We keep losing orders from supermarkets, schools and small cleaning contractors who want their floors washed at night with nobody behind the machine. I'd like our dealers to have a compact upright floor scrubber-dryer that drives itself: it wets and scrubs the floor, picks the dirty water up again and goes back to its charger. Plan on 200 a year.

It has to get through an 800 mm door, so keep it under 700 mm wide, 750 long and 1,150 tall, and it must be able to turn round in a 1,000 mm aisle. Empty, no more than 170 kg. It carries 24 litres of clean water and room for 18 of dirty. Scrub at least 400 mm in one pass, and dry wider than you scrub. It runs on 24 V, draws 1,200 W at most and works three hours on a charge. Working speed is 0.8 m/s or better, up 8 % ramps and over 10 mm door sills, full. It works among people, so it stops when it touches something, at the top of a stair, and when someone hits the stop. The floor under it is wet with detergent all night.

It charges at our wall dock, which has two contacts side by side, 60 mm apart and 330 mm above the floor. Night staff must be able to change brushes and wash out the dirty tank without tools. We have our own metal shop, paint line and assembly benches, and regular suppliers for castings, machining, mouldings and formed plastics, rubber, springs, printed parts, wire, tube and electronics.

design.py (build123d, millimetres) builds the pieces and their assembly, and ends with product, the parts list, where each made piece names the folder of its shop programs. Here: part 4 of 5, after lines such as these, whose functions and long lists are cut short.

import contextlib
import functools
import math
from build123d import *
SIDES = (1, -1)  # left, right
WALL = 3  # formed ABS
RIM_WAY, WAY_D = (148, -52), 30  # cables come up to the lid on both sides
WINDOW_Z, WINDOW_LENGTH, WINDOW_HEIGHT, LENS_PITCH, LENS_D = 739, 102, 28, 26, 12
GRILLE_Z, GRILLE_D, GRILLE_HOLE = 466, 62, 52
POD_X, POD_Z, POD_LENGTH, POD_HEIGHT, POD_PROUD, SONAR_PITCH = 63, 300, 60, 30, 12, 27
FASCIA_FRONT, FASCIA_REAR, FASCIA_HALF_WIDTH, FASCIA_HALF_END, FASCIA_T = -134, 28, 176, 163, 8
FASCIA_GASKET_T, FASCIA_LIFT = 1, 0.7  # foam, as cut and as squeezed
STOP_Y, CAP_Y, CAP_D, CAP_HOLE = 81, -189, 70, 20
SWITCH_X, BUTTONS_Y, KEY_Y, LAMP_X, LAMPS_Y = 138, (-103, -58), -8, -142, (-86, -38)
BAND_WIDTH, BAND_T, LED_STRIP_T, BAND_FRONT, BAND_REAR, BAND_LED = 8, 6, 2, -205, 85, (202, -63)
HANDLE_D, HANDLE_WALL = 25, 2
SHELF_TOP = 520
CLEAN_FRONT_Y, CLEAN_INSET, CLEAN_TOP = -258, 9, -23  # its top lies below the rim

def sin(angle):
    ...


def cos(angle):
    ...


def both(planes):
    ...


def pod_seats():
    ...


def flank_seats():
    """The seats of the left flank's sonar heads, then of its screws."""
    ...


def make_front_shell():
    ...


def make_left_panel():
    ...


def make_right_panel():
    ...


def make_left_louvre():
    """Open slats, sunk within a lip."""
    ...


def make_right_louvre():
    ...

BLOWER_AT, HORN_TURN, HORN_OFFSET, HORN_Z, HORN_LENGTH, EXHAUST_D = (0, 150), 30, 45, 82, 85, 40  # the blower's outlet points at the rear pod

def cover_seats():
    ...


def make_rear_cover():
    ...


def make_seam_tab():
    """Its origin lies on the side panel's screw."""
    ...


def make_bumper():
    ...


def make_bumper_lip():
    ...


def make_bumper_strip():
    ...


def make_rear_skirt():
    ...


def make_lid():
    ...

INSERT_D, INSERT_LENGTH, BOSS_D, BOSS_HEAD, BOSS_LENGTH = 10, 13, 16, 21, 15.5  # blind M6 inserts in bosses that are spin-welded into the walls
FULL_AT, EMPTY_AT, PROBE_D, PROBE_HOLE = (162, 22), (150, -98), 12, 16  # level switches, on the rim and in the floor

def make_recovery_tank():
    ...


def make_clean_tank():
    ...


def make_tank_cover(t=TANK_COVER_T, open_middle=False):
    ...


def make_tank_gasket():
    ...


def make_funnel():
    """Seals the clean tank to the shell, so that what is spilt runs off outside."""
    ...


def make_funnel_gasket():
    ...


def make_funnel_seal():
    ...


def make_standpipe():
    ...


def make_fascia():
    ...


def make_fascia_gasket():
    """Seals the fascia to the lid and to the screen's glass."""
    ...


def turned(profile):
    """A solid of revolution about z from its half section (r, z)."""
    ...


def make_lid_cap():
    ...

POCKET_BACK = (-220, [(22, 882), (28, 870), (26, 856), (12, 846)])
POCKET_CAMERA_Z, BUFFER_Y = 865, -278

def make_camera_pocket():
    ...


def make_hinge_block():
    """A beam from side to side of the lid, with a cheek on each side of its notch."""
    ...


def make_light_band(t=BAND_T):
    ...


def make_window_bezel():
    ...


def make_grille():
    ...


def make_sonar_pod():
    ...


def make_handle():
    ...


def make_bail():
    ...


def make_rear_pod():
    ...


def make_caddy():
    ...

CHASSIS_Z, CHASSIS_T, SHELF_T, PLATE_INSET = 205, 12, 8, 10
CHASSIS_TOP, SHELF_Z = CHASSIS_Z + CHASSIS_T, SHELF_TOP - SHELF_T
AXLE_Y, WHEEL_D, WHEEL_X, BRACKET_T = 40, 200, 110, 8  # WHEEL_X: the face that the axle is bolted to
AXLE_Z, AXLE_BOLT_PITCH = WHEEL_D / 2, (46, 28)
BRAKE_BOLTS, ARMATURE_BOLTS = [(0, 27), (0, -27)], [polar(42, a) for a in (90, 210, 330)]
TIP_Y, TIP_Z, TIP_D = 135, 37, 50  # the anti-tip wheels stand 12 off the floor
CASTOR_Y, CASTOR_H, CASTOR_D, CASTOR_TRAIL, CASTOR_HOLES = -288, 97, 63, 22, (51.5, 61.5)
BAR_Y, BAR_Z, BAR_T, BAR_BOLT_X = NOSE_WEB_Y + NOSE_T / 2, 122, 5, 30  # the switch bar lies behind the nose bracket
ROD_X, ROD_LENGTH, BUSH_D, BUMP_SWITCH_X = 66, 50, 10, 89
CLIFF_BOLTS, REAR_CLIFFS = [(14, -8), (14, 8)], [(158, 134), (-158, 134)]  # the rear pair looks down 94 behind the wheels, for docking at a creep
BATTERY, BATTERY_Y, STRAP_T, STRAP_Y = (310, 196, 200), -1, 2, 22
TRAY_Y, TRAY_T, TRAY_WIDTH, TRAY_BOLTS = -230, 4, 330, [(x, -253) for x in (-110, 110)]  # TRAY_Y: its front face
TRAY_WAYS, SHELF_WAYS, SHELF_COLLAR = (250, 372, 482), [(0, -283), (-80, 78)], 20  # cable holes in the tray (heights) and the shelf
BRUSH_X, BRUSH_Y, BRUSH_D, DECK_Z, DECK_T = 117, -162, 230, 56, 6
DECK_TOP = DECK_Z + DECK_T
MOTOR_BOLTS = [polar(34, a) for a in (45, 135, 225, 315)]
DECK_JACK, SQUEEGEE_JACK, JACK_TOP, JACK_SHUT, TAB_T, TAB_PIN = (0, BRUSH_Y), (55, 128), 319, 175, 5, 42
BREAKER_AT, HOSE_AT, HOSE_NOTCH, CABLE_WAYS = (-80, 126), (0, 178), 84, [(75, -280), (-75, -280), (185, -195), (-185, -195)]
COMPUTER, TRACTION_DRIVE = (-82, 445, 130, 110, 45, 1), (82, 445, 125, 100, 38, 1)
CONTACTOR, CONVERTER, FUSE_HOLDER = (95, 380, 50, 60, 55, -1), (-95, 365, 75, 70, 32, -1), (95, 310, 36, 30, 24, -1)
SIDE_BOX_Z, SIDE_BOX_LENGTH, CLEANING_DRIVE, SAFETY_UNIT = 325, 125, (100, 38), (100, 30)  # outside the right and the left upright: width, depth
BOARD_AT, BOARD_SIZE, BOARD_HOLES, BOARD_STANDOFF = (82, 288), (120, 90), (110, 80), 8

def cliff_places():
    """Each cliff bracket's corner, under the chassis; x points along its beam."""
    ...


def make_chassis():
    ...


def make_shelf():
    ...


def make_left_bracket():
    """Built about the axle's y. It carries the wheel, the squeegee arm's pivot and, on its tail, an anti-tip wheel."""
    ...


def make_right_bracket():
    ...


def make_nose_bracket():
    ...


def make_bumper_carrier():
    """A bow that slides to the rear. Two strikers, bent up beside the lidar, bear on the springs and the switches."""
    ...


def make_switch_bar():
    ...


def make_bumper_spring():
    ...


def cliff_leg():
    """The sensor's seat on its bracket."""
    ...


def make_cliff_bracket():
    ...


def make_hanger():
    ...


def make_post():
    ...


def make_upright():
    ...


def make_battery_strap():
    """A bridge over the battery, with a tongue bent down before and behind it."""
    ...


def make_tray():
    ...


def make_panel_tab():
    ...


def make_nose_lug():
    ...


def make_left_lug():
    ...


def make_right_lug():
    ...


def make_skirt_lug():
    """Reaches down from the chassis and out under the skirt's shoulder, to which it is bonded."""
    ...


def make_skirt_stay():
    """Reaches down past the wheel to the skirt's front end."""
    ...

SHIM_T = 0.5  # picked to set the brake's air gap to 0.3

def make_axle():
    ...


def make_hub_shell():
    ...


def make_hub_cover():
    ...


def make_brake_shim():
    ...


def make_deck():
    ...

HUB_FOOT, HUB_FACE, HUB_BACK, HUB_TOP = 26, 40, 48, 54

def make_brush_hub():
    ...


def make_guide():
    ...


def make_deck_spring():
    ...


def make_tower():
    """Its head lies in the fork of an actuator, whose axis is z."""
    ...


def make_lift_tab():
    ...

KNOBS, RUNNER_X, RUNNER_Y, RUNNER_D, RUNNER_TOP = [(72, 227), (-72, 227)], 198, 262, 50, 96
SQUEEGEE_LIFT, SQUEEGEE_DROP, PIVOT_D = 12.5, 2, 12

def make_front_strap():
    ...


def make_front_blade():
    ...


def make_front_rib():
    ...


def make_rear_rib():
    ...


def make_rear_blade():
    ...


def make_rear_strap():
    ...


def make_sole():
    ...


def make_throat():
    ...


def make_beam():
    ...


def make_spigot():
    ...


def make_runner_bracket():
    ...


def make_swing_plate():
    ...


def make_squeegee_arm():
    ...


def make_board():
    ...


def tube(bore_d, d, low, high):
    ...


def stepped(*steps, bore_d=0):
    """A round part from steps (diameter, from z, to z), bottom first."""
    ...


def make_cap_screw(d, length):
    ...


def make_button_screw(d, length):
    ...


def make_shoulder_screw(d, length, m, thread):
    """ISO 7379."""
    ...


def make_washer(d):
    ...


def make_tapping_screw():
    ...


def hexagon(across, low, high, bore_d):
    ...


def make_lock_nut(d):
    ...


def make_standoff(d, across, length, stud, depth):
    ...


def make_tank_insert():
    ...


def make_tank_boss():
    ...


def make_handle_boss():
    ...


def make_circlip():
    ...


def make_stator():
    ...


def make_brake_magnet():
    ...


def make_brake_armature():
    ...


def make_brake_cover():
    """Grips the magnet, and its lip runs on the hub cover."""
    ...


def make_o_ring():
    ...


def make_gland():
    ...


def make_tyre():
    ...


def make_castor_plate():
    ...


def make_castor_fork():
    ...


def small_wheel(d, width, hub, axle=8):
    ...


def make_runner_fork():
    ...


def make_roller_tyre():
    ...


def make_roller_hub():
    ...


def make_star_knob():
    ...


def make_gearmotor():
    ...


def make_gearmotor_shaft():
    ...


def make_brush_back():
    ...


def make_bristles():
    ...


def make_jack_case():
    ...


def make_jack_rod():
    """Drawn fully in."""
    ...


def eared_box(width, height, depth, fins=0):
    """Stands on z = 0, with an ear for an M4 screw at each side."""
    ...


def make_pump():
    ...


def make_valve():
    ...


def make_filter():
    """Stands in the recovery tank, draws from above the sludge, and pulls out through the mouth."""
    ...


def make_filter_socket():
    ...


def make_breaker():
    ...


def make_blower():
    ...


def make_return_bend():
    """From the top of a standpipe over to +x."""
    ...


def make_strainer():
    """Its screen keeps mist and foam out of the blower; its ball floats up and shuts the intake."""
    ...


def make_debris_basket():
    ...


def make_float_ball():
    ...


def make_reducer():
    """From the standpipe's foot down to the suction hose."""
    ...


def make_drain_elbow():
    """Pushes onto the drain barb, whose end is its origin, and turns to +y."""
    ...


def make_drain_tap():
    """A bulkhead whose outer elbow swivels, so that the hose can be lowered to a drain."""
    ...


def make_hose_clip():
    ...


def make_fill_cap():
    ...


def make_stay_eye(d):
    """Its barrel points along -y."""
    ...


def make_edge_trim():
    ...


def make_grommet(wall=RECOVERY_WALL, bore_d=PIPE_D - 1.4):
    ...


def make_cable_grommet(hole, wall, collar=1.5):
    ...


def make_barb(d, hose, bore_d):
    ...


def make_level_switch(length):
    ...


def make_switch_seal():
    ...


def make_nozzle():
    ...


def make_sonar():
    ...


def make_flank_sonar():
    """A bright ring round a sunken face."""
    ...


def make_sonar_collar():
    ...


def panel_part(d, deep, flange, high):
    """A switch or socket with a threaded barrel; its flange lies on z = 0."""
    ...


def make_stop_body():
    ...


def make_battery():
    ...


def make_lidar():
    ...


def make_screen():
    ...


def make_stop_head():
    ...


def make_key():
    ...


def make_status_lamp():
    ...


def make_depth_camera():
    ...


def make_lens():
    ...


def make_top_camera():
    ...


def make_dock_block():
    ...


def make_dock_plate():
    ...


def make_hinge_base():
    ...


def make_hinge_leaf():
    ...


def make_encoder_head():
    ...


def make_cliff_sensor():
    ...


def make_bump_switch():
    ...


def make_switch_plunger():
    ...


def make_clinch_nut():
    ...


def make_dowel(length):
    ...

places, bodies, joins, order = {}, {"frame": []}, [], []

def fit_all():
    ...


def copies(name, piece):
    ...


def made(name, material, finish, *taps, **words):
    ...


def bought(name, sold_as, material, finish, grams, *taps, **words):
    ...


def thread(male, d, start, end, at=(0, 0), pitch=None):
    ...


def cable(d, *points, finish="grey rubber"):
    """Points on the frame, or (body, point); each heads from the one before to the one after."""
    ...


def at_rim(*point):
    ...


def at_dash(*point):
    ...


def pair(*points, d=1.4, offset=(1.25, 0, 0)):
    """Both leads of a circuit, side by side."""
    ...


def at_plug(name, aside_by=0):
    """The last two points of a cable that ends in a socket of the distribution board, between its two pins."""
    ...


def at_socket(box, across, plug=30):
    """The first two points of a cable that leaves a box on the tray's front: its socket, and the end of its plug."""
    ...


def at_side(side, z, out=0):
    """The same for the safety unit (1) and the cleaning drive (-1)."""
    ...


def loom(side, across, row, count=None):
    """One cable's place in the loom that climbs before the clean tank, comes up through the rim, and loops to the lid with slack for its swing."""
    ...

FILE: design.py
def wiring():
    low, middle, high = TRAY_WAYS
    red, black, seats = "#b81c1c rubber", "black rubber", cover_seats()

    def through(x, z):
        """From the tray's front to its back."""
        return [(x, TRAY_Y - 12, z), (x, TRAY_Y + 15, z)]

    def round_tray(z, out=0):
        """From the safety unit round the tray's left edge."""
        return [*at_side(1, z, out), (208 + out, -170, z), (186 + out, -238, z), (150, -268 - out, z)]

    def from_computer(across):
        """Down out of its plug, and up again beside it."""
        return [*at_socket(COMPUTER, across), (COMPUTER[0] + across + 18, -262, 332), (-14 + across / 8, -282, 362)]

    yield cable(8, (-130, BATTERY_Y - 75, 431), (-132, -58, 452), (-135, 40, 442), (-135, 112, 410), (-105, 126, 320), (-90, 126, 265), finish=red)  # battery to breaker
    yield cable(8, (-70, 126, 265), (-58, 120, 330), (-36, 110, 428), (0, 40, 436), (20, -100, 434), (60, -140, 400), (85, -172, 392), finish=red)  # breaker to contactor
    yield cable(6, (70, -195, 385), (30, -196, 378), *through(5, middle + 6)[::-1], (35, -257, 362), (63, -246, 372), (72, -245, 391), finish=red)  # contactor to the traction drive
    yield cable(8, (70, -183, 372), (0, -180, 372), (-120, -152, 374), (-196, -134, 360), *at_side(-1, 357)[::-1], finish=red)  # contactor to the cleaning drive
    yield cable(8, (-95, BATTERY_Y - 75, 431), (-88, -94, 448), (-50, -150, 430), *through(-5, middle + 6)[::-1], (10, -266, 368), (42, -260, 366), (56, -245, 391), finish=black)  # return, from the traction drive
    yield cable(8, (-103, BATTERY_Y - 75, 426), (-128, -108, 428), (-176, -140, 392), (-208, -130, 354), *at_side(-1, 347)[::-1], finish=black)  # return, from the cleaning drive
    yield cable(3, *at_socket(TRACTION_DRIVE, -34, 20), (36, -262, 330), *at_plug("24V IN", 2.5), finish=black)  # return, from the board
    yield cable(4, (100, -200, 346), (100, -206, 337), (100, -210, 325), finish=red)  # contactor's input to the fuse
    yield cable(3, (95, -218, 291), (84, -216, 268), (40, -208, 257), *through(6, low + 6)[::-1], (18, -264, 268), *at_plug("24V IN", -1.5), finish=red)  # fuse to the board
    yield cable(5, *at_plug("CONVERTER")[::-1], (110, -285, 298), (34, -281, 344), *through(4, middle - 8), (-9, -202, 362), (-57.5, -208, 380))  # board to converter
    yield cable(4, (-57.5, -214, 392), (-22, -204, 386), *through(-7, middle - 4)[::-1], (-22, -255, 354), (-35, -252, 349), *at_socket(COMPUTER, 36)[::-1])  # converter to computer
    yield cable(4, *at_socket(COMPUTER, 31), (-36, -266, 336), (20, -272, 345), (68, -256, 354), *at_socket(TRACTION_DRIVE, -2, 20)[::-1])  # CAN
    yield cable(4, *at_socket(COMPUTER, -36), (-140, -254, 332), (-184, -236, 335), (-210, -170, 338), *at_side(-1, 338, 4)[::-1])  # CAN
    yield cable(4, *round_tray(289), *at_plug("SAFETY"))  # the safety unit's supply
    yield cable(4, *round_tray(358), (124, -256, 362), *at_socket(TRACTION_DRIVE, 34, 16)[::-1])  # torque off, and CAN
    yield cable(4, *at_side(1, 350), (196, -150, 356), (150, -184, 366), (120, -192, 368))  # the contactor's coil and mirror contact
    yield cable(3, *at_side(1, 344), (196, -132, 352), (120, -136, 384), (-120, -134, 388), (-200, -126, 344), *at_side(-1, 338, -4)[::-1])  # torque off
    yield cable(4, *at_socket(TRACTION_DRIVE, -18, 20), (69, -275, 331), *at_plug("BRAKE IN"))  # brake output
    yield cable(3, *at_socket(COMPUTER, 26), (-30, -262, 310), (30, -274, 272), *at_plug("BANDS ON"))
    for s, hand in zip(SIDES, ("left", "right")):
        x, y = CABLE_WAYS[s < 0]

        def down(dx, dy):
            """Through the chassis, beside the nose."""
            return [(x + s * dx, y + dy, z) for z in (CHASSIS_TOP + 20, CHASSIS_Z - 4)]

        yield cable(9, *at_socket(TRACTION_DRIVE, 16 + s * 6), (s * 35 + 50, -282, 318), *down(-4, 4), (s * 68, -258, 166), (s * 61, -215, 153), (s * 58, -150, 150), (s * 44, -34, 128),
                    (s * 42, 14, 106), (s * 68, AXLE_Y - 1, AXLE_Z), (s * 84, AXLE_Y, AXLE_Z), (s * 166, AXLE_Y, AXLE_Z))  # wheel
        for k in (-2.3, 0, 2.3):
            yield cable(2.2, *[(s * (WHEEL_X + z), AXLE_Y + k, AXLE_Z + s * r) for r, z in ((-1.5, 56), (-1, 62), (5, 68), (12, 69), (24, 69))], finish=black)  # its phases
        yield cable(4, *at_plug(hand.upper() + " BRAKE")[::-1], (s * 50 + 55, -282, 290), *down(4, 6), (s * 76, -256, 178), (s * 68, -200, 168), (s * 70, -110, 165), (s * 98, -48, 158),
                    (s * 124, -16, 146), (s * 129, AXLE_Y - 52 * cos(40), AXLE_Z + 52 * sin(40)))  # brake
        yield cable(4, *round_tray(300 + 6 * s), (s * 55 + 50, -290, 272), *down(7, 0), (s * 86, -258, 180), (s * 89, -212, 163), (s * BUMP_SWITCH_X, -196, 138), (s * BUMP_SWITCH_X, -206, BAR_Z + 1),
                    (s * BUMP_SWITCH_X, BAR_Y + 12, BAR_Z))  # bumper switch
        leg = Plane(cliff_places()[s < 0] * cliff_leg().location)
        yield cable(3, *at_socket(COMPUTER, -4 + s * 2), (s * 60 - 20, -290, 290), *down(3, -6), (s * 82, -273, 187), (s * 78, -236, 196), leg.offset(-32).origin, leg.offset(-20).origin)  # cliff sensor
        yield cable(6, *at_side(-1, 322 + s * 5), (-196, -136, 334 + s * 5), *([(-120, -146, 358), (0, -146, 360), (90, -152, 350)] if s > 0 else [(-160, -154, 356), (-126, -162, 340)]),
                    ("deck", (s * BRUSH_X, BRUSH_Y, 285)), ("deck", (s * BRUSH_X, BRUSH_Y, DECK_TOP + 200)), finish=black)  # brush
        pod, flank = pod_seats()[s < 0], both(flank_seats())[(s < 0) * len(flank_seats()):]
        for k in SIDES:
            head = pod.shift_origin(pod.from_local_coords((k * SONAR_PITCH / 2, 0)))
            yield cable(2.5, *at_socket(COMPUTER, -15 + s * 3 + k * 1.5), (s * 20 - 60, -284, 335), (s * 48, -300, 326), head.offset(-18).origin, head.offset(2).origin)  # front sonar
            yield cable(2.5, *at_socket(COMPUTER, -27 + s * 3 + k * 1.5), (s * 60 - 60, -284, 326), (s * 150, -276, 322), (s * 205, -205, 312), flank[k > 0].offset(-26).origin, flank[k > 0].offset(-5).origin)  # flank sonar
        aft = [*at_socket(COMPUTER, -33), (-140, -250, 318), (-176, -228, 300), *([(-172, -150, 290), (-120, -110, 300), (-60, -106, 340), (60, -106, 340), (160, -104, 310)] if s > 0 else [(-172, -130, 292)]), (s * 170, -40, 290), (s * 170, 90, 285)]
        sonar = seats["sonars"][s < 0]
        yield cable(3, *aft, (s * 162, 128, 255), (*REAR_CLIFFS[s < 0], CHASSIS_Z + 20))  # rear cliff sensor
        yield cable(2.5, *aft, (s * 140, 150, 275), (s * 85, 175, 264), sonar.offset(-24).origin, sonar.offset(-10).origin)  # rear sonar
        led = (s * BAND_LED[0], BAND_LED[1])
        yield from pair(*at_plug(hand.upper() + " BAND")[::-1], (60 + s * 4, -286, 320), (14, -286, 410), *loom(s, 4, -5, 8), at_rim(s * 180, -125, -13), at_rim(s * 200, -78, -12), at_rim(*led, -6), at_rim(*led, 0))  # light band
    rise = (22, -284, 420)
    yield cable(4, *round_tray(330), (70, -288, 362), rise, *loom(1, -4, 2), at_dash(62, 39, -32), at_dash(42, 60, -28), at_dash(29, STOP_Y - 5, -18), at_dash(11, STOP_Y, -18))  # stop button
    for start, place, y in ((round_tray(322) + [(70, -292, 356)], (0, 2), BUTTONS_Y[0]), (at_plug("RELEASE")[::-1] + [(50, -280, 360)], (4, 2), BUTTONS_Y[1]), (at_plug("KEY")[::-1] + [(50, -284, 345)], (0, -2), KEY_Y)):
        yield cable(3, *start, rise, *loom(1, *place), at_dash(96, y + 30, -36), at_dash(SWITCH_X - 12, y + 4, -38), at_dash(SWITCH_X, y, FASCIA_LIFT + FASCIA_T - 30))  # reset, brake release and key
    yield from pair(*from_computer(21), *loom(1, 4, -1.5, 12), at_rim(156, -8, 22), at_rim(FULL_AT[0], FULL_AT[1] - 7, 23), at_rim(*FULL_AT, 7))  # full switch
    yield cable(5, *from_computer(15), *loom(-1, -3, 1, 16), at_dash(-80, 71, -16), at_dash(-33, 68, -15), at_dash(-27, 45, -12), at_dash(-66, 22, -7))  # screen
    for k, y in enumerate(LAMPS_Y):
        yield from pair(*from_computer(6 + 4 * k), *loom(-1, 2.5, 2 - 4 * k), at_dash(-100, y + 40, -28), at_dash(LAMP_X + 10, y + 4, -26), at_dash(LAMP_X, y, FASCIA_LIFT - 10))  # lamps
    yield cable(3, at_dash(0, -128, -9), at_dash(0, -160, -24), ("lid", (0, POCKET_BACK[0] + 17.5, POCKET_CAMERA_Z)))  # top camera, on the screen's hub
    yield cable(4, *from_computer(1), (0, -292, 460), (0, -292, SHELF_Z - 8), (0, -292, SHELF_TOP + SHELF_COLLAR + 8), (-10, -274, 660), (-10, -272, WINDOW_Z - 12.5))  # depth camera
    yield from pair(*at_socket(COMPUTER, -20), (-84, -278, 345), (-40, -292, 420), (-12, -290, GRILLE_Z), (0, -298, GRILLE_Z))  # speaker
    yield cable(5, *at_socket(COMPUTER, -9), (-80, -278, 290), (-71, -285, CHASSIS_TOP + 20), (-71, -285, CHASSIS_Z - 4), (-60, -274, 170), (-46, -264, 138), (-29, -267, 122))  # lidar
    yield from pair(*from_computer(24), (-4, -262, 450), *through(7, high + 4), (70, -195, 492), (140, -125, 490), (*EMPTY_AT, 500), (*EMPTY_AT, SHELF_TOP - 7))  # empty switch
    x, y = SHELF_WAYS[1]
    yield from pair(*at_side(-1, 306), (-222, -130, 330), (-205, -120, 420), (-168, -70, 462), (-112, 20, 458), (x - 2, y - 6, 476), (x, y, SHELF_Z - 4), (x, y, SHELF_TOP + SHELF_COLLAR), (-66, 92, 566), (-36, 118, 570),
                    d=4, offset=(2, 0, 0))  # blower
    for k, end in enumerate(([(-140, -172, 470), (-120, -158, 483)], [(-130, -84, 470), (-85, -30, 483)], [(-100, -186, 452), (-10, -184, 470), (14, -177, 490)])):  # pumps and valve
        yield cable(3, *at_side(-1, 298, 4 * k - 4), (-226 + 4 * k, -138, 322), (-200 + 4 * k, -146, 420), *end, finish=black)
    yield cable(4, *at_side(-1, 292, -4), (-184, -112, 296), (-120, -106, 288), (-60, -116, 286), ("deck actuator", (-20, -128, JACK_TOP - 32)), finish=black)
    yield cable(4, *at_side(-1, 292, 4), (-220, -134, 330), (-186, -110, 420), (-100, -80, 446), (60, 60, 430), (94, 116, 410), (97, 128, 335), ("squeegee actuator", (93, 128, JACK_TOP - 18)), finish=black)
    for key, deep, by, offset in (("dock", 16, [(21, 176, 343), (110, 166, 365)], (0, 0, 3)), ("socket", 26, [(124, 120, 270), (128, 128, 340)], (3, 0, 0))):  # to the battery's charging input, by a plug
        port = seats[key][0]
        yield from pair(port.offset(-deep).origin, port.offset(-deep - 16).origin, *by, (125 + deep - 16, BATTERY_Y + BATTERY[1] / 2, 380), d=6, offset=offset)


STEEL, STAINLESS, STAINLESS_BAR, WHITE, DARK = "mild steel S235", "stainless steel 304", "stainless steel 303", "#f1f1f4 plastic", "#303033 plastic"
WHEEL_MOTOR = "frameless outer-rotor torque motor 150 x 36, 24 V 300 W, 15 N m, 35 peak"
BRAKE = "permanent-magnet power-off brake 24 V 22 W, 36 N m, with suppressor"
GEARMOTOR = "planetary gear motor 24 V 150 W, 10:1, 270 rpm, sealed, 20 mm keyed shaft"
ACTUATOR = "electric linear actuator 24 V 50 W, 750 N, 10 mm/s, stroke 50, self-locking, with end switches, potentiometer and a slotted fork"
CASTOR, RUNNER, ROLLER = "swivel castor, top plate 77 x 67, 63 x 26 polyurethane, 90 kg", "fixed castor 50 x 18 on an M8 stem", "wall roller 74 x 22, 8 mm bore"
BRUSH, DEPTH_CAMERA, DOCK = "disc brush 230 mm, magnetic mount", "stereo depth camera 5 V 3 W, USB", "charging contact block, 2 poles, 30 A"
STOP, KEY_SWITCH = "emergency stop button 22 mm, 38 mm head, twist release, 2 NC, short body", "key switch 19 mm, 2 positions, 2 A"
TORQUE_HINGE = "torque hinge 68 wide, 6 N m, with an 80 degree stop"
BUMP_SWITCH, SHUT_OFF = "sealed plunger safety switch M12, 2 NC, 24 V 2 A, opens after 2 mm, stroke 12", "ball-float shut-off with demister screen, for 40 mm pipe"
FLUSH_BOSS, RAISED_BOSS = (f"spin-weld boss for a 16 mm hole, {kind}, with a blind M6 insert" for kind in ("flush", "raised"))


if __name__ == "__main__":
    fit_all()
    assembly = Compound(children=[
        *copies("Chassis", make_chassis()),  # Chassis
        *copies("Shelf", make_shelf()),  # Shelf
        *copies("Left bracket", make_left_bracket()),  # Left bracket
        *copies("Right bracket", make_right_bracket()),  # Right bracket
        *copies("Nose bracket", make_nose_bracket()),  # Nose bracket
        *copies("Bumper carrier", make_bumper_carrier()),  # Bumper carrier
        *copies("Switch bar", make_switch_bar()),  # Switch bar
        *copies("Bumper spring", make_bumper_spring()),  # Bumper spring
        *copies("Cliff bracket", make_cliff_bracket()),  # Cliff bracket
        *copies("Hanger", make_hanger()),  # Hanger
        *copies("Post", make_post()),  # Post
        *copies("Upright", make_upright()),  # Upright
        *copies("Battery strap", make_battery_strap()),  # Battery strap
        *copies("Tray", make_tray()),  # Tray
        *copies("Panel tab", make_panel_tab()),  # Panel tab
        *copies("Nose lug", make_nose_lug()),  # Nose lug
        *copies("Left lug", make_left_lug()),  # Left lug
        *copies("Right lug", make_right_lug()),  # Right lug
        *copies("Skirt lug", make_skirt_lug()),  # Skirt lug
        *copies("Skirt stay", make_skirt_stay()),  # Skirt stay
        *copies("Seam tab", make_seam_tab()),  # Seam tab
        *copies("Axle", make_axle()),  # Axle
        *copies("Hub shell", make_hub_shell()),  # Hub shell
        *copies("Hub cover", make_hub_cover()),  # Hub cover
        *copies("Brake shim", make_brake_shim()),  # Brake shim
        *copies("Deck", make_deck()),  # Deck
        *copies("Brush hub", make_brush_hub()),  # Brush hub
        *copies("Guide", make_guide()),  # Guide
        *copies("Deck spring", make_deck_spring()),  # Deck spring
        *copies("Actuator tower", make_tower()),  # Actuator tower
        *copies("Lift tab", make_lift_tab()),  # Lift tab
        *copies("Squeegee arm", make_squeegee_arm()),  # Squeegee arm
        *copies("Swing plate", make_swing_plate()),  # Swing plate
        *copies("Beam", make_beam()),  # Beam
        *copies("Spigot", make_spigot()),  # Spigot
        *copies("Throat", make_throat()),  # Throat
        *copies("Sole", make_sole()),  # Sole
        *copies("Front rib", make_front_rib()),  # Front rib
        *copies("Rear rib", make_rear_rib()),  # Rear rib
        *copies("Front blade", make_front_blade()),  # Front blade
        *copies("Rear blade", make_rear_blade()),  # Rear blade
        *copies("Front strap", make_front_strap()),  # Front strap
        *copies("Rear strap", make_rear_strap()),  # Rear strap
        *copies("Runner bracket", make_runner_bracket()),  # Runner bracket
        *copies("Front shell", make_front_shell()),  # Front shell
        *copies("Left panel", make_left_panel()),  # Left panel
        *copies("Right panel", make_right_panel()),  # Right panel
        *copies("Left louvre", make_left_louvre()),  # Left louvre
        *copies("Right louvre", make_right_louvre()),  # Right louvre
        *copies("Rear cover", make_rear_cover()),  # Rear cover
        *copies("Rear pod", make_rear_pod()),  # Rear pod
        *copies("Rear skirt", make_rear_skirt()),  # Rear skirt
        *copies("Bumper", make_bumper()),  # Bumper
        *copies("Bumper lip", make_bumper_lip()),  # Bumper lip
        *copies("Bumper strip", make_bumper_strip()),  # Bumper strip
        *copies("Recovery tank", make_recovery_tank()),  # Recovery tank
        *copies("Clean tank", make_clean_tank()),  # Clean tank
        *copies("Tank cover", make_tank_cover()),  # Tank cover
        *copies("Tank gasket", make_tank_gasket()),  # Tank gasket
        *copies("Funnel", make_funnel()),  # Funnel
        *copies("Funnel gasket", make_funnel_gasket()),  # Funnel gasket
        *copies("Funnel seal", make_funnel_seal()),  # Funnel seal
        *copies("Standpipe", make_standpipe()),  # Standpipe
        *copies("Lid", make_lid()),  # Lid
        *copies("Fascia", make_fascia()),  # Fascia
        *copies("Fascia gasket", make_fascia_gasket()),  # Fascia gasket
        *copies("Lid cap", make_lid_cap()),  # Lid cap
        *copies("Camera pocket", make_camera_pocket()),  # Camera pocket
        *copies("Hinge block", make_hinge_block()),  # Hinge block
        *copies("Light band", make_light_band()),  # Light band
        *copies("Window bezel", make_window_bezel()),  # Window bezel
        *copies("Grille", make_grille()),  # Grille
        *copies("Sonar pod", make_sonar_pod()),  # Sonar pod
        *copies("Handle", make_handle()),  # Handle
        *copies("Bail", make_bail()),  # Bail
        *copies("Caddy", make_caddy()),  # Caddy
        *copies("Distribution board", make_board()),  # Distribution board
        *copies("Wheel stator", make_stator()),  # Wheel stator
        *copies("Wheel rotor", tube(139, 149.9, 69, 105)),  # Wheel rotor
        *copies("Brake magnet", make_brake_magnet()),  # Brake magnet
        *copies("Brake armature", make_brake_armature()),  # Brake armature
        *copies("Brake cover", make_brake_cover()),  # Brake cover
        *copies("Cable gland", make_gland()),  # Cable gland
        *copies("O-ring", make_o_ring()),  # O-ring
        *copies("Stator spacer", tube(24.2, 27, 0, 10)),  # Stator spacer
        *copies("Encoder ring", tube(56, 72, 63, 66)),  # Encoder ring
        *copies("Encoder head", make_encoder_head()),  # Encoder head
        *copies("Inboard bearing inner", tube(25, 32, 0, 12)),  # Inboard bearing inner
        *copies("Inboard bearing outer", tube(32.4, 47, 0, 12)),  # Inboard bearing outer
        *copies("Outboard bearing inner", tube(20, 27, 0, 12)),  # Outboard bearing inner
        *copies("Outboard bearing outer", tube(27.4, 42, 0, 12)),  # Outboard bearing outer
        *copies("Shaft seal", tube(30, 47.25, 0, 7)),  # Shaft seal
        *copies("Circlip", make_circlip()),  # Circlip
        *copies("Hub cap", turned([(0, 125), (18.5, 125), (18.5, 122), (21.5, 122), (21.5, 127), (0, 127)])),  # Hub cap
        *copies("Tyre", make_tyre()),  # Tyre
        *copies("Castor plate", make_castor_plate()),  # Castor plate
        *copies("Castor fork", make_castor_fork()),  # Castor fork
        *copies("Castor wheel", small_wheel(CASTOR_D, 26, 29)),  # Castor wheel
        *copies("Anti-tip wheel", small_wheel(TIP_D, 18, 24.4, 10)),  # Anti-tip wheel
        *copies("Runner fork", make_runner_fork()),  # Runner fork
        *copies("Runner wheel", small_wheel(RUNNER_D, 18, 21)),  # Runner wheel
        *copies("Roller hub", make_roller_hub()),  # Roller hub
        *copies("Roller tyre", make_roller_tyre()),  # Roller tyre
        *copies("Brush gearmotor", make_gearmotor()),  # Brush gearmotor
        *copies("Brush shaft", make_gearmotor_shaft()),  # Brush shaft
        *copies("Brush back", make_brush_back()),  # Brush back
        *copies("Bristles", make_bristles()),  # Bristles
        *copies("Actuator case", make_jack_case()),  # Actuator case
        *copies("Actuator rod", make_jack_rod()),  # Actuator rod
        *copies("Battery", make_battery()),  # Battery
        *copies("Breaker", make_breaker()),  # Breaker
        *copies("Contactor", eared_box(*CONTACTOR[2:5])),  # Contactor
        *copies("Converter", eared_box(*CONVERTER[2:5], 6)),  # Converter
        *copies("Computer", eared_box(*COMPUTER[2:5], 10)),  # Computer
        *copies("Traction drive", eared_box(*TRACTION_DRIVE[2:5], 8)),  # Traction drive
        *copies("Cleaning drive", eared_box(SIDE_BOX_LENGTH, *CLEANING_DRIVE, 8)),  # Cleaning drive
        *copies("Safety unit", eared_box(SIDE_BOX_LENGTH, *SAFETY_UNIT)),  # Safety unit
        *copies("Fuse holder", eared_box(*FUSE_HOLDER[2:5])),  # Fuse holder
        *copies("Bumper switch", make_bump_switch()),  # Bumper switch
        *copies("Switch plunger", make_switch_plunger()),  # Switch plunger
        *copies("Rod bush", stepped((BUSH_D + 0.08, -4.5, 0), (15, 0, 1), bore_d=8.1)),  # Rod bush
        *copies("Pin bush", tube(8.15, BUSH_D + 0.08, -TAB_T / 2, TAB_T / 2)),  # Pin bush
        *copies("Blower", make_blower()),  # Blower
        *copies("Pump", make_pump()),  # Pump
        *copies("Water valve", make_valve()),  # Water valve
        *copies("Water filter", make_filter()),  # Water filter
        *copies("Strainer", make_strainer()),  # Strainer
        *copies("Float ball", make_float_ball()),  # Float ball
        *copies("Debris basket", make_debris_basket()),  # Debris basket
        *copies("Return bend", make_return_bend()),  # Return bend
        *copies("Hose reducer", make_reducer()),  # Hose reducer
        *copies("Filter socket", make_filter_socket()),  # Filter socket
        *copies("Drain elbow", make_drain_elbow()),  # Drain elbow
        *copies("Drain plug", stepped((32, -50, 0), (38, 0, 16))),  # Drain plug
        *copies("Hose clip", make_hose_clip()),  # Hose clip
        *copies("Fill cap", make_fill_cap()),  # Fill cap
        *copies("Edge trim", make_edge_trim()),  # Edge trim
        *copies("Exhaust grommet", make_grommet(WALL + 0.6, EXHAUST_D)),  # Exhaust grommet
        *copies("Rim grommet", make_cable_grommet(WAY_D, WALL)),  # Rim grommet
        *copies("Cable grommet", make_cable_grommet(26, CHASSIS_T)),  # Cable grommet
        *copies("Shelf grommet", make_cable_grommet(WAY_D, SHELF_T, SHELF_COLLAR)),  # Shelf grommet
        *copies("Tray grommet", make_cable_grommet(WAY_D, TRAY_T)),  # Tray grommet
        *copies("Panel washer", tube(6.4, 14, 0, 0.8)),  # Panel washer
        *copies("Grommet", make_grommet()),  # Grommet
        *copies("Hose barb", make_barb(16, 10, 7)),  # Hose barb
        *copies("Drain barb", make_barb(25, 24, 19)),  # Drain barb
        *copies("Nozzle", make_nozzle()),  # Nozzle
        *copies("Switch seal", make_switch_seal()),  # Switch seal
        *copies("Full switch", make_level_switch(145)),  # Full switch
        *copies("Empty switch", make_level_switch(40)),  # Empty switch
        *copies("Drain tap", make_drain_tap()),  # Drain tap
        *copies("Charger socket", panel_part(24, 26, 32, 12)),  # Charger socket
        *copies("Dock block", make_dock_block()),  # Dock block
        *copies("Dock electrode", make_dock_plate()),  # Dock electrode
        *copies("Lidar", make_lidar()),  # Lidar
        *copies("Depth camera", make_depth_camera()),  # Depth camera
        *copies("Camera lens", make_lens()),  # Camera lens
        *copies("Top camera", make_top_camera()),  # Top camera
        *copies("Sonar", make_sonar()),  # Sonar
        *copies("Flank sonar", make_flank_sonar()),  # Flank sonar
        *copies("Sonar collar", make_sonar_collar()),  # Sonar collar
        *copies("Cliff sensor", make_cliff_sensor()),  # Cliff sensor
        *copies("Speaker", stepped((50, 0, 4), (30, 4, 18))),  # Speaker
        *copies("Touchscreen", make_screen()),  # Touchscreen
        *copies("Stop button", make_stop_body()),  # Stop button
        *copies("Stop head", make_stop_head()),  # Stop head
        *copies("Key switch", panel_part(19, 30, 22, 4)),  # Key switch
        *copies("Key", make_key()),  # Key
        *copies("Push button", panel_part(16, 30, 18, 2.5)),  # Push button
        *copies("Status lamp", make_status_lamp()),  # Status lamp
        *copies("LED strip", make_light_band(LED_STRIP_T)),  # LED strip
        *copies("Tube plug", stepped((HANDLE_D - 2 * HANDLE_WALL + 0.8, -10, 0), (HANDLE_D, 0, 2))),  # Tube plug
        *copies("Buffer", turned([(0, -3), (4.2, -3), (5, 0), (0, 0)])),  # Buffer
        *copies("Hinge base", make_hinge_base()),  # Hinge base
        *copies("Hinge leaf", make_hinge_leaf()),  # Hinge leaf
        *copies("Stay eye M4", make_stay_eye(4)),  # Stay eye M4
        *copies("Stay eye M6", make_stay_eye(6)),  # Stay eye M6
        *copies("Star knob", make_star_knob()),  # Star knob
        *copies("Thumb screw M6x16", stepped((6, -16, 0), (12, 0, 4), (20, 4, 9))),  # Thumb screw M6x16
        *copies("Thumb screw M5x8", stepped((5, -8, 0), (10, 0, 7.5), (20, 7.5, 11.5))),  # Thumb screw M5x8
        *copies("Tank insert", make_tank_insert()),  # Tank insert
        *copies("Tank boss", make_tank_boss()),  # Tank boss
        *copies("Handle insert", make_tank_insert()),  # Handle insert
        *copies("Handle boss", make_handle_boss()),  # Handle boss
        *copies("Post stud", stepped((6, -10, 0), (8, 0, 16))),  # Post stud
        *copies("Standoff M6", make_standoff(6, 10, -CLEAN_TOP - WALL, 10, 12)),  # Standoff M6
        *copies("Standoff M3", make_standoff(3, 5.5, BOARD_STANDOFF, 5, 6)),  # Standoff M3
        *copies("Panel nut M12", hexagon(15, 0, 4, 12)),  # Panel nut M12
        *copies("Panel nut M16", tube(16, 22, 0, 4)),  # Panel nut M16
        *copies("Panel nut M19", tube(19, 25, 0, 4)),  # Panel nut M19
        *copies("Panel nut M22", tube(22, 30, 0, 6)),  # Panel nut M22
        *copies("Panel nut M24", tube(24, 32, 0, 6)),  # Panel nut M24
        *copies("Panel nut M25", tube(25, 33, 0, 6)),  # Panel nut M25
        *copies("Shoulder screw 8x20", make_shoulder_screw(8, 20, 6, 11)),  # Shoulder screw 8x20
        *copies("Shoulder screw 8x25", make_shoulder_screw(8, 25, 6, 11)),  # Shoulder screw 8x25
        *copies("Shoulder screw 8x50", make_shoulder_screw(8, 50, 6, 11)),  # Shoulder screw 8x50
        *copies("Shoulder screw 10x10", make_shoulder_screw(10, 10, 8, 13)),  # Shoulder screw 10x10
        *copies("Shoulder screw 10x25", make_shoulder_screw(10, 25, 8, 13)),  # Shoulder screw 10x25
        *copies("Pivot sleeve", tube(8, PIVOT_D, 0, 18)),  # Pivot sleeve
        *copies("Spacer", tube(12.2, 20, 0, 10)),  # Spacer
        *copies("Thrust washer", tube(10.5, 20, 0, 1.6)),  # Thrust washer
        *copies("Large washer", tube(8.4, 30, 0, 1.5)),  # Large washer
        *copies("Washer M6", make_washer(6)),  # Washer M6
        *copies("Washer M8", make_washer(8)),  # Washer M8
        *copies("Washer M10", make_washer(10)),  # Washer M10
        *copies("Drive pin", make_dowel(20)),  # Drive pin
        *copies("Key pin", make_dowel(10)),  # Key pin
        *copies("Magnet", tube(0, 12, 0, 8)),  # Magnet
        *copies("Insert M4", tube(4, 5, -6, 0)),  # Insert M4
        *copies("Insert M5", tube(5, 6, -8, 0)),  # Insert M5
        *copies("Insert M6", tube(6, 7, -10, 0)),  # Insert M6
        *copies("Clinch nut M6", make_clinch_nut()),  # Clinch nut M6
        *copies("Thin nut M8", hexagon(13, 0, 4, 8)),  # Thin nut M8
        *copies("Nut M8", hexagon(13, 0, 6.8, 8)),  # Nut M8
        *copies("Lock nut M6", make_lock_nut(6)),  # Lock nut M6
        *copies("Lock nut M8", make_lock_nut(8)),  # Lock nut M8
        *copies("Tapping screw 2.9x9.5", make_tapping_screw()),  # Tapping screw 2.9x9.5
        *copies("Button screw M4x10", make_button_screw(4, 10)),  # Button screw M4x10
        *copies("Button screw M4x8", make_button_screw(4, 8)),  # Button screw M4x8
        *copies("Button screw M4x12", make_button_screw(4, 12)),  # Button screw M4x12
        *copies("Button screw M5x8", make_button_screw(5, 8)),  # Button screw M5x8
        *copies("Button screw M5x10", make_button_screw(5, 10)),  # Button screw M5x10
        *copies("Button screw M5x12", make_button_screw(5, 12)),  # Button screw M5x12
        *copies("Button screw M5x20", make_button_screw(5, 20)),  # Button screw M5x20
        *copies("Button screw M6x10", make_button_screw(6, 10)),  # Button screw M6x10
        *copies("Button screw M6x12", make_button_screw(6, 12)),  # Button screw M6x12
        *copies("Button screw M6x16", make_button_screw(6, 16)),  # Button screw M6x16
        *copies("Button screw M6x35", make_button_screw(6, 35)),  # Button screw M6x35
        *copies("Button screw M8x12", make_button_screw(8, 12)),  # Button screw M8x12
        *copies("Cap screw M3x6", make_cap_screw(3, 6)),  # Cap screw M3x6
        *copies("Cap screw M4x8", make_cap_screw(4, 8)),  # Cap screw M4x8
        *copies("Cap screw M4x10", make_cap_screw(4, 10)),  # Cap screw M4x10
        *copies("Cap screw M5x16", make_cap_screw(5, 16)),  # Cap screw M5x16
        *copies("Cap screw M5x20", make_cap_screw(5, 20)),  # Cap screw M5x20
        *copies("Cap screw M6x12", make_cap_screw(6, 12)),  # Cap screw M6x12
        *copies("Cap screw M6x20", make_cap_screw(6, 20)),  # Cap screw M6x20
        *copies("Cap screw M8x16", make_cap_screw(8, 16)),  # Cap screw M8x16
        *copies("Cap screw M8x20", make_cap_screw(8, 20)),  # Cap screw M8x20
        *copies("Cap screw M8x25", make_cap_screw(8, 25)),  # Cap screw M8x25
    ])

    product = {
        "name": "Upright autonomous floor scrubber-dryer",
        "yearly": 200,
        "pieces": {
            **made("Chassis", STEEL, "black paint"),
            **made("Shelf", STEEL, "black paint"),
            **made("Left bracket", STEEL, "black paint"),
            **made("Right bracket", STEEL, "black paint"),
            **made("Nose bracket", STEEL, "black paint"),
            **made("Bumper carrier", STEEL, "black paint"),
            **made("Switch bar", STAINLESS, "stainless steel"),
            **made("Bumper spring", "stainless spring steel 301", "stainless steel"),
            **made("Cliff bracket", STAINLESS, "stainless steel"),
            **made("Hanger", STAINLESS_BAR, "stainless steel"),
            **made("Post", STAINLESS_BAR, "stainless steel"),
            **made("Upright", STEEL, "black paint"),
            **made("Battery strap", STEEL, "black paint"),
            **made("Tray", STEEL, "zinc steel"),
            **made("Panel tab", STEEL, "black paint"),
            **made("Nose lug", "PA12", "black plastic"),
            **made("Left lug", "PA12", "black plastic"),
            **made("Right lug", "PA12", "black plastic"),
            **made("Skirt lug", STAINLESS, "stainless steel"),
            **made("Skirt stay", STAINLESS, "stainless steel"),
            **made("Seam tab", "PA12", "black plastic"),
            **made("Axle", "steel C45", "steel"),
            **made("Hub shell", STEEL, "black paint"),
            **made("Hub cover", STEEL, "black paint"),
            **made("Brake shim", STAINLESS, "stainless steel"),
            **made("Deck", STAINLESS, "stainless steel"),
            **made("Brush hub", "aluminium 6061-T6", "aluminium"),
            **made("Guide", "acetal (POM)", "black plastic"),
            **made("Deck spring", "stainless spring steel 301", "stainless steel"),
            **made("Actuator tower", STEEL, "black paint"),
            **made("Lift tab", STAINLESS, "stainless steel"),
            **made("Squeegee arm", STEEL, "black paint"),
            **made("Swing plate", STAINLESS, "stainless steel"),
            **made("Beam", STAINLESS, "stainless steel"),
            **made("Spigot", STAINLESS, "stainless steel"),
            **made("Throat", STAINLESS, "stainless steel"),
            **made("Sole", STAINLESS, "stainless steel"),
            **made("Front rib", STAINLESS, "stainless steel"),
            **made("Rear rib", STAINLESS, "stainless steel"),
            **made("Front blade", "rubber NR", "#c81418 rubber"),
            **made("Rear blade", "rubber NR", "#c81418 rubber"),
            **made("Front strap", STAINLESS, "stainless steel"),
            **made("Rear strap", STAINLESS, "stainless steel"),
            **made("Runner bracket", STAINLESS, "stainless steel"),
            **made("Front shell", "ABS", WHITE),
            **made("Left panel", "ABS", DARK),
            **made("Right panel", "ABS", DARK),
            **made("Left louvre", "PA12", "black plastic"),
            **made("Right louvre", "PA12", "black plastic"),
            **made("Rear cover", "ABS", DARK),
            **made("Rear pod", "ABS", DARK),
            **made("Rear skirt", "ABS", DARK),
            **made("Bumper", "ABS", DARK),
            **made("Bumper lip", "ABS", DARK),
            **made("Bumper strip", "rubber EPDM", "black rubber"),
            **made("Recovery tank", "HDPE", WHITE),
            **made("Clean tank", "HDPE", WHITE),
            **made("Tank cover", "acrylic", "clear"),
            **made("Tank gasket", "foam", "black rubber"),
            **made("Funnel", "ABS", DARK),
            **made("Funnel gasket", "foam", "black rubber"),
            **made("Funnel seal", "foam", "black rubber"),
            **made("Standpipe", "PVC", "grey plastic"),
            **made("Lid", "ABS", DARK),
            **made("Fascia", "ABS", DARK),
            **made("Fascia gasket", "foam", "black rubber"),
            **made("Lid cap", "PA12", "#232325 plastic"),
            **made("Camera pocket", "PA12", "black plastic"),
            **made("Hinge block", "PA12", "black plastic"),
            **made("Light band", "acrylic", "#1f3cff plastic"),
            **made("Window bezel", "PA12", "#d2d2d6 plastic"),
            **made("Grille", "PA12", "#8e8e90 plastic"),
            **made("Sonar pod", "PA12", WHITE),
            **made("Handle", STEEL, "black paint"),
            **made("Bail", STEEL, "black paint"),
            **made("Caddy", "PA12", "#c9c9ce plastic"),
            **made("Distribution board", "FR4", "green"),
            **bought("Wheel stator", WHEEL_MOTOR, "laminated silicon steel and copper", "copper", 2700),
            **bought("Wheel rotor", WHEEL_MOTOR, "steel ring with neodymium magnets", "nickel", 690),
            **bought("Brake magnet", BRAKE, "steel", "blackened steel", 1150, *[thread(False, 6, 10 + SHIM_T, 23, at) for at in BRAKE_BOLTS]),
            **bought("Brake armature", BRAKE, "steel", "zinc steel", 700, *[thread(False, 5, 40, 52, at) for at in ARMATURE_BOLTS]),
            **bought("Brake cover", "brake cover ring 104 x 28 with a face lip, NBR", "rubber NBR", "black rubber", 28),
            **bought("Cable gland", "brass cable gland M16 x 1.5, cable 5 to 9 mm, IP68", "brass", "nickel", 26, thread(True, 16, -6, 0, pitch=1.5)),
            **bought("O-ring", "O-ring 147 x 1.5, NBR", "rubber NBR", "black rubber", 1),
            **bought("Stator spacer", "spacer ring 24.2 x 27 x 10", "steel", "zinc steel", 9),
            **bought("Encoder ring", "multipole encoder magnet ring 56 x 72 x 3", "ferrite", "black", 24),
            **bought("Encoder head", "Hall and incremental encoder head 5 V, 4096 counts", "FR4", "green", 6),
            "Inboard bearing inner": {"bought": "BEARING 6005"},
            "Inboard bearing outer": {"bought": "BEARING 6005"},
            "Outboard bearing inner": {"bought": "BEARING 6004"},
            "Outboard bearing outer": {"bought": "BEARING 6004"},
            **bought("Shaft seal", "double-lip radial seal 30 x 47 x 7, NBR", "rubber", "black rubber", 16),
            **bought("Circlip", "shaft circlip DIN 471 20 x 1.2, groove 19 x 1.3", "spring steel", "blackened steel", 1.3),
            **bought("Hub cap", "sealing end cap 42 x 5, NBR", "rubber", "black rubber", 8),
            **bought("Tyre", "bond-on polyurethane tyre 200 x 49, 170 bore", "polyurethane on a steel band", "#3a3a3c rubber", 1000),
            **bought("Castor plate", CASTOR, "zinc steel", "zinc steel", 150),
            **bought("Castor fork", CASTOR, "zinc steel", "zinc steel", 190),
            **bought("Castor wheel", CASTOR, "polyurethane", "grey", 110),
            **bought("Anti-tip wheel", "wheel 50 x 18, 10 mm plain bore, 60 kg", "PA6", "black plastic", 40),
            **bought("Runner fork", RUNNER, "stainless steel", "stainless steel", 110, thread(True, 8, -3, 12)),
            **bought("Runner wheel", RUNNER, "polyurethane", "#3a3a3c rubber", 40),
            **bought("Roller hub", ROLLER, "PA6", "#d8d8dc plastic", 60),
            **bought("Roller tyre", ROLLER, "polyurethane", "black rubber", 35),
            **bought("Brush gearmotor", GEARMOTOR, "steel and aluminium", "chrome", 4600, *[thread(False, 6, 0, 14, at) for at in MOTOR_BOLTS]),

            **bought("Brush shaft", GEARMOTOR, "stainless steel", "stainless steel", 210, thread(False, 8, HUB_FOOT + 0.5, HUB_FOOT + 22)),
            **bought("Brush back", BRUSH, "PP with a steel keeper ring", "black plastic", 650),
            **bought("Bristles", BRUSH, "PP bristle", "#d9d9d0 plastic", 250),
            **bought("Actuator case", ACTUATOR, "aluminium and zinc", "aluminium", 750),
            **bought("Actuator rod", ACTUATOR, "stainless steel", "chrome", 220),
            **bought("Battery", "LiFePO4 battery 24 V 60 Ah with protection board and thermistor, 100 A", "steel case", "#22324a paint", 17000),
            **bought("Breaker", "circuit breaker 63 A, 48 V DC", "PA6", "black plastic", 150),
            **bought("Contactor", "contactor 24 V coil, 100 A, with mirror contact and precharge", "PA6", "black plastic", 400),
            **bought("Converter", "DC converter 24 V to 12 V 10 A and 5 V 3 A", "aluminium", "aluminium", 320),
            **bought("Computer", "fanless navigation computer 12 V 35 W with inertial sensor, CAN, wireless and a shut-down buffer", "aluminium", "black paint", 1100),
            **bought("Traction drive", "dual brushless servo drive 24 V, 2 x 40 A peak, with brake output and safe torque off", "aluminium", "aluminium", 650),
            **bought("Cleaning drive", "scrubber motor controller 24 V: 2 x 20 A, 30 A, 2 x 5 A reversing, 3 x 3 A, with safe torque off", "aluminium", "aluminium", 650),
            **bought("Safety unit", "two-channel safety controller 24 V 3 W, 8 inputs, 4 outputs, CAN", "PA6", "#f0c010 plastic", 280),
            **bought("Fuse holder", "sealed fuse holder with a 10 A blade fuse, 32 V", "PA6", "black plastic", 25),
            **bought("Bumper switch", BUMP_SWITCH, "brass", "nickel", 34, thread(True, 12, -12, 0, pitch=1)),
            **bought("Switch plunger", BUMP_SWITCH, "acetal (POM)", "black plastic", 1),
            **bought("Rod bush", "flanged plain bush 8 x 10 x 5.5, flange 15, plastic", "filled pa6 with solid lubricant", "dark grey plastic", 0.4),
            **bought("Pin bush", "plain bush 8 x 10 x 5, plastic", "filled pa6 with solid lubricant", "dark grey plastic", 0.2),
            **bought("Blower", "bypass vacuum blower 24 V 500 W, 18 kPa, tangential outlet, with a rubber inlet cuff for 40 mm pipe", "steel and aluminium", "zinc steel", 2400),
            **bought("Pump", "diaphragm pump 24 V 20 W, 1.5 l/min", "PP", "black plastic", 550),
            **bought("Water valve", "solenoid water valve 24 V 6 W, one inlet and two outlets, 10 mm barbs", "PP", "grey plastic", 150),
            **bought("Water filter", "plug-in suction filter cartridge 34 x 230 on a pull rod", "PP", "#5b86c4 plastic", 110),
            **bought("Strainer", SHUT_OFF, "PP", "black plastic", 45),
            **bought("Float ball", SHUT_OFF, "PP", "white plastic", 12),
            **bought("Debris basket", "push-on debris basket for 40 mm pipe", "PP", "grey plastic", 26),
            **bought("Return bend", "solvent-weld return bend 40 mm, socket and spigot", "PVC", "grey plastic", 75),
            **bought("Hose reducer", "reducing cuff, 40 mm pipe to 32 mm hose, with clamps", "rubber EPDM", "black rubber", 35),
            **bought("Filter socket", "spin-weld tank fitting, 25 mm hole, 19 mm socket, 10 mm barb", "HDPE", "black plastic", 6),
            **bought("Drain elbow", "hose elbow 90 degrees, 24 mm bore, with clamps", "rubber EPDM", "black rubber", 40),
            **bought("Drain plug", "dump hose cuff 32 mm with a screw cap", "PP", "black plastic", 30),
            **bought("Hose clip", "spring clip for a 32 mm hose, M6 hole", "PA6", "black plastic", 6),
            **bought("Fill cap", "vented push-in tank cap for a 72 mm hole", "rubber EPDM", "#2a56b8 rubber", 44),
            **bought("Edge trim", "edge trim for 12 mm plate, 135 long", "rubber EPDM", "black rubber", 8, flexible=True),
            **bought("Exhaust grommet", "pipe grommet for a 48 mm hole, 40 mm hose, 3 mm wall", "rubber EPDM", "black rubber", 8, flexible=True),
            **bought("Rim grommet", "cable grommet for a 30 mm hole, 3 mm wall", "rubber EPDM", "black rubber", 2, flexible=True),
            **bought("Cable grommet", "cable grommet for a 26 mm hole, 12 mm wall", "rubber EPDM", "black rubber", 4, flexible=True),
            **bought("Shelf grommet", "cable grommet for a 30 mm hole, 8 mm wall, with a 20 mm collar", "rubber EPDM", "black rubber", 9, flexible=True),
            **bought("Tray grommet", "cable grommet for a 30 mm hole, 4 mm wall", "rubber EPDM", "black rubber", 2, flexible=True),
            **bought("Panel washer", "sealing washer 6.4 x 14 x 0.8", "rubber EPDM", "black rubber", 0.2),
            **bought("Grommet", "pipe grommet for a 48 mm hole, 40 mm pipe, 6 mm wall", "rubber EPDM", "black rubber", 10, flexible=True),
            **bought("Hose barb", "spin-weld tank fitting, 16 mm hole, 10 mm barb", "HDPE", "black plastic", 4),
            **bought("Drain barb", "spin-weld tank fitting, 25 mm hole, 25 mm barb", "HDPE", "black plastic", 9),
            **bought("Nozzle", "hose nipple M8, 10 mm barb", "brass", "nickel", 12, thread(True, 8, -DECK_T, 0)),
            **bought("Switch seal", "compression seal for a 16 mm hole, 12 mm stem", "rubber EPDM", "black rubber", 2),
            **bought("Full switch", "float level switch 145 mm, 0.5 A", "PP", "white plastic", 14),
            **bought("Empty switch", "float level switch 40 mm, 0.5 A", "PP", "white plastic", 8),
            **bought("Drain tap", "bulkhead M25 with a swivel elbow and hose tails", "PP", "black plastic", 30, thread(True, 25, -14, 0, pitch=1.5)),
            **bought("Charger socket", "capped charger socket M24, 2 poles, 30 A", "PA6", "black plastic", 30, thread(True, 24, -14, 0, pitch=1.5)),
            **bought("Dock block", DOCK, "PA6", "black plastic", 80, thread(True, 22, -16, 0, pitch=1.5)),
            **bought("Dock electrode", DOCK, "copper", "nickel", 25),
            **bought("Lidar", "2D lidar 12 V 4 W, 270 degrees, 25 m, Ethernet", "aluminium", "black plastic", 260),
            **bought("Depth camera", DEPTH_CAMERA, "aluminium", "black plastic", 75),
            **bought("Camera lens", DEPTH_CAMERA, "glass", "#c0281e plastic", 3),
            **bought("Top camera", "USB camera module 5 V 1 W", "ABS", "black plastic", 14),
            **bought("Sonar", "ultrasonic head 18 mm in a rubber sleeve, 5 V", "ABS", "#1a22e6 plastic", 6),
            **bought("Flank sonar", "ultrasonic head 18 mm in a rubber sleeve, 5 V, with a bright ring", "ABS", "#c4c4c9 plastic", 6),
            **bought("Sonar collar", "conical collar for an 18 mm ultrasonic head", "rubber EPDM", "#303033 rubber", 1),
            **bought("Cliff sensor", "laser time-of-flight cliff sensor M12, 5 V, 1 m, 100 Hz", "brass", "nickel", 18, thread(True, 12, -20, 0, pitch=1)),
            **bought("Speaker", "speaker 50 mm, 8 ohm 3 W", "steel", "black paint", 45),
            **bought("Touchscreen", "10.1 inch touchscreen 12 V 8 W", "glass", "#0c1220 plastic", 520),
            **bought("Stop button", STOP, "PA6", "#f0c010 plastic", 35, thread(True, 22, -13, 0, pitch=1.5)),
            **bought("Stop head", STOP, "PA6", "#d81e1e plastic", 14),
            **bought("Key switch", KEY_SWITCH, "zinc", "chrome", 40, thread(True, 19, -20, 0, pitch=1)),
            **bought("Key", KEY_SWITCH, "brass", "black plastic", 8),
            **bought("Push button", "sealed 16 mm button with a blue ring light, momentary, 3 A", "stainless steel", "#5560d8 plastic", 16, thread(True, 16, -20, 0, pitch=1)),
            **bought("Status lamp", "oblong signal lamp 28 x 8, 12 V", "PC", "#c0281e plastic", 3),
            **bought("LED strip", "side-bending potted LED strip 8 x 2, blue, 24 V 3 W", "polyurethane", "#1f3cff plastic", 8),
            **bought("Tube plug", "end plug for tube 25 x 2", "rubber EPDM", "black rubber", 4),
            "Buffer": {"bought": "FOOT 10x3"},
            **bought("Hinge base", TORQUE_HINGE, "stainless steel", "stainless steel", 50),
            **bought("Hinge leaf", TORQUE_HINGE, "stainless steel", "stainless steel", 60),
            **bought("Stay eye M4", "swaged eye M4 for 2 mm wire rope", "stainless steel", "stainless steel", 1.5),
            **bought("Stay eye M6", "swaged eye M6 for 2 mm wire rope", "stainless steel", "stainless steel", 2),
            **bought("Star knob", "star knob 40 mm, M8 x 16 stud", "PA6", "black plastic", 28, thread(True, 8, -16, 0)),
            **bought("Thumb screw M6x16", "knurled thumb screw M6 x 16", "stainless steel", "stainless steel", 18, thread(True, 6, -16, 0)),
            **bought("Thumb screw M5x8", "knurled thumb screw DIN 464 M5 x 8", "stainless steel", "stainless steel", 16, thread(True, 5, -8, 0)),
            **bought("Tank insert", FLUSH_BOSS, "brass", "brass", 6, thread(False, 6, 1.5 - INSERT_LENGTH, 0)),
            **bought("Tank boss", FLUSH_BOSS, "HDPE", WHITE, 2),
            **bought("Handle insert", RAISED_BOSS, "brass", "brass", 6, thread(False, 6, 1.5 - INSERT_LENGTH, 0)),
            **bought("Handle boss", RAISED_BOSS, "HDPE", WHITE, 3),
            **bought("Post stud", "reducing stud, M6 x 10 to M8 x 16", "stainless steel", "stainless steel", 8, thread(True, 6, -10, 0), thread(True, 8, 0, 16)),
            **bought("Standoff M6", "hexagon standoff M6 x 20, male and female", "stainless steel", "stainless steel", 13, thread(True, 6, -10, 0), thread(False, 6, 8, 20)),
            **bought("Standoff M3", "hexagon standoff M3 x 8, male and female", "brass", "nickel", 1.7, thread(True, 3, -5, 0), thread(False, 3, 2, 8)),
            **bought("Panel nut M12", "thin nut M12 x 1", "brass", "nickel", 3, thread(False, 12, 0, 4, pitch=1)),
            **bought("Panel nut M16", "ring nut M16 x 1", "brass", "nickel", 5, thread(False, 16, 0, 4, pitch=1)),
            **bought("Panel nut M19", "ring nut M19 x 1", "brass", "nickel", 6, thread(False, 19, 0, 4, pitch=1)),
            **bought("Panel nut M22", "ring nut M22 x 1.5", "PA6", "grey plastic", 3, thread(False, 22, 0, 6, pitch=1.5)),
            **bought("Panel nut M24", "ring nut M24 x 1.5", "PA6", "grey plastic", 3, thread(False, 24, 0, 6, pitch=1.5)),
            **bought("Panel nut M25", "ring nut M25 x 1.5", "PA6", "grey plastic", 3, thread(False, 25, 0, 6, pitch=1.5)),
            **bought("Shoulder screw 8x20", "shoulder screw 8 x 20, M6, ISO 7379", "stainless steel", "stainless steel", 15, thread(True, 6, -31, -20)),
            **bought("Shoulder screw 8x25", "shoulder screw 8 x 25, M6, ISO 7379", "stainless steel", "stainless steel", 17, thread(True, 6, -36, -25)),
            **bought("Shoulder screw 8x50", "shoulder screw 8 x 50, M6, ISO 7379", "stainless steel", "stainless steel", 27, thread(True, 6, -61, -50)),
            **bought("Shoulder screw 10x10", "shoulder screw 10 x 10, M8, ISO 7379", "stainless steel", "stainless steel", 20, thread(True, 8, -23, -10)),
            **bought("Shoulder screw 10x25", "shoulder screw 10 x 25, M8, ISO 7379", "stainless steel", "stainless steel", 30, thread(True, 8, -38, -25)),
            **bought("Pivot sleeve", "round spacer nut M8, 12 x 18", "stainless steel", "stainless steel", 9, thread(False, 8, 0, 18)),
            **bought("Spacer", "spacer sleeve 12.2 x 20 x 10", "PA6", "white plastic", 2),
            **bought("Thrust washer", "ptfe washer 10.5 x 20 x 1.6", "PTFE", "white plastic", 0.8),
            **bought("Large washer", "penny washer M8, 30 x 1.5", "stainless steel", "stainless steel", 8),
            "Washer M6": {"bought": "ISO7089 M6", "finish": "stainless steel"},
            "Washer M8": {"bought": "ISO7089 M8"},
            "Washer M10": {"bought": "ISO7089 M10", "finish": "stainless steel"},
            "Drive pin": {"bought": "ISO2338 6x20"},
            "Key pin": {"bought": "ISO2338 6x10"},
            "Magnet": {"bought": "MAGNET 12x8"},
            "Insert M4": {"bought": "INSERT M4x6"},
            "Insert M5": {"bought": "INSERT M5x8"},
            "Insert M6": {"bought": "INSERT M6x10"},
            "Clinch nut M6": {"bought": "CLINCH M6"},
            "Thin nut M8": {"bought": "ISO4035 M8"},
            "Nut M8": {"bought": "ISO4032 M8"},
            "Lock nut M6": {"bought": "ISO7040 M6"},
            "Lock nut M8": {"bought": "ISO7040 M8"},
            "Tapping screw 2.9x9.5": {"bought": "TAPPING 2.9x9.5", "finish": "stainless steel"},
            **{name: {"bought": name.replace("Cap screw", "ISO4762").replace("Button screw", "ISO7380"), "finish": "stainless steel"} for name in places if name.startswith(("Cap screw", "Button screw"))},
        },
        "bodies": bodies,
        "joins": joins,
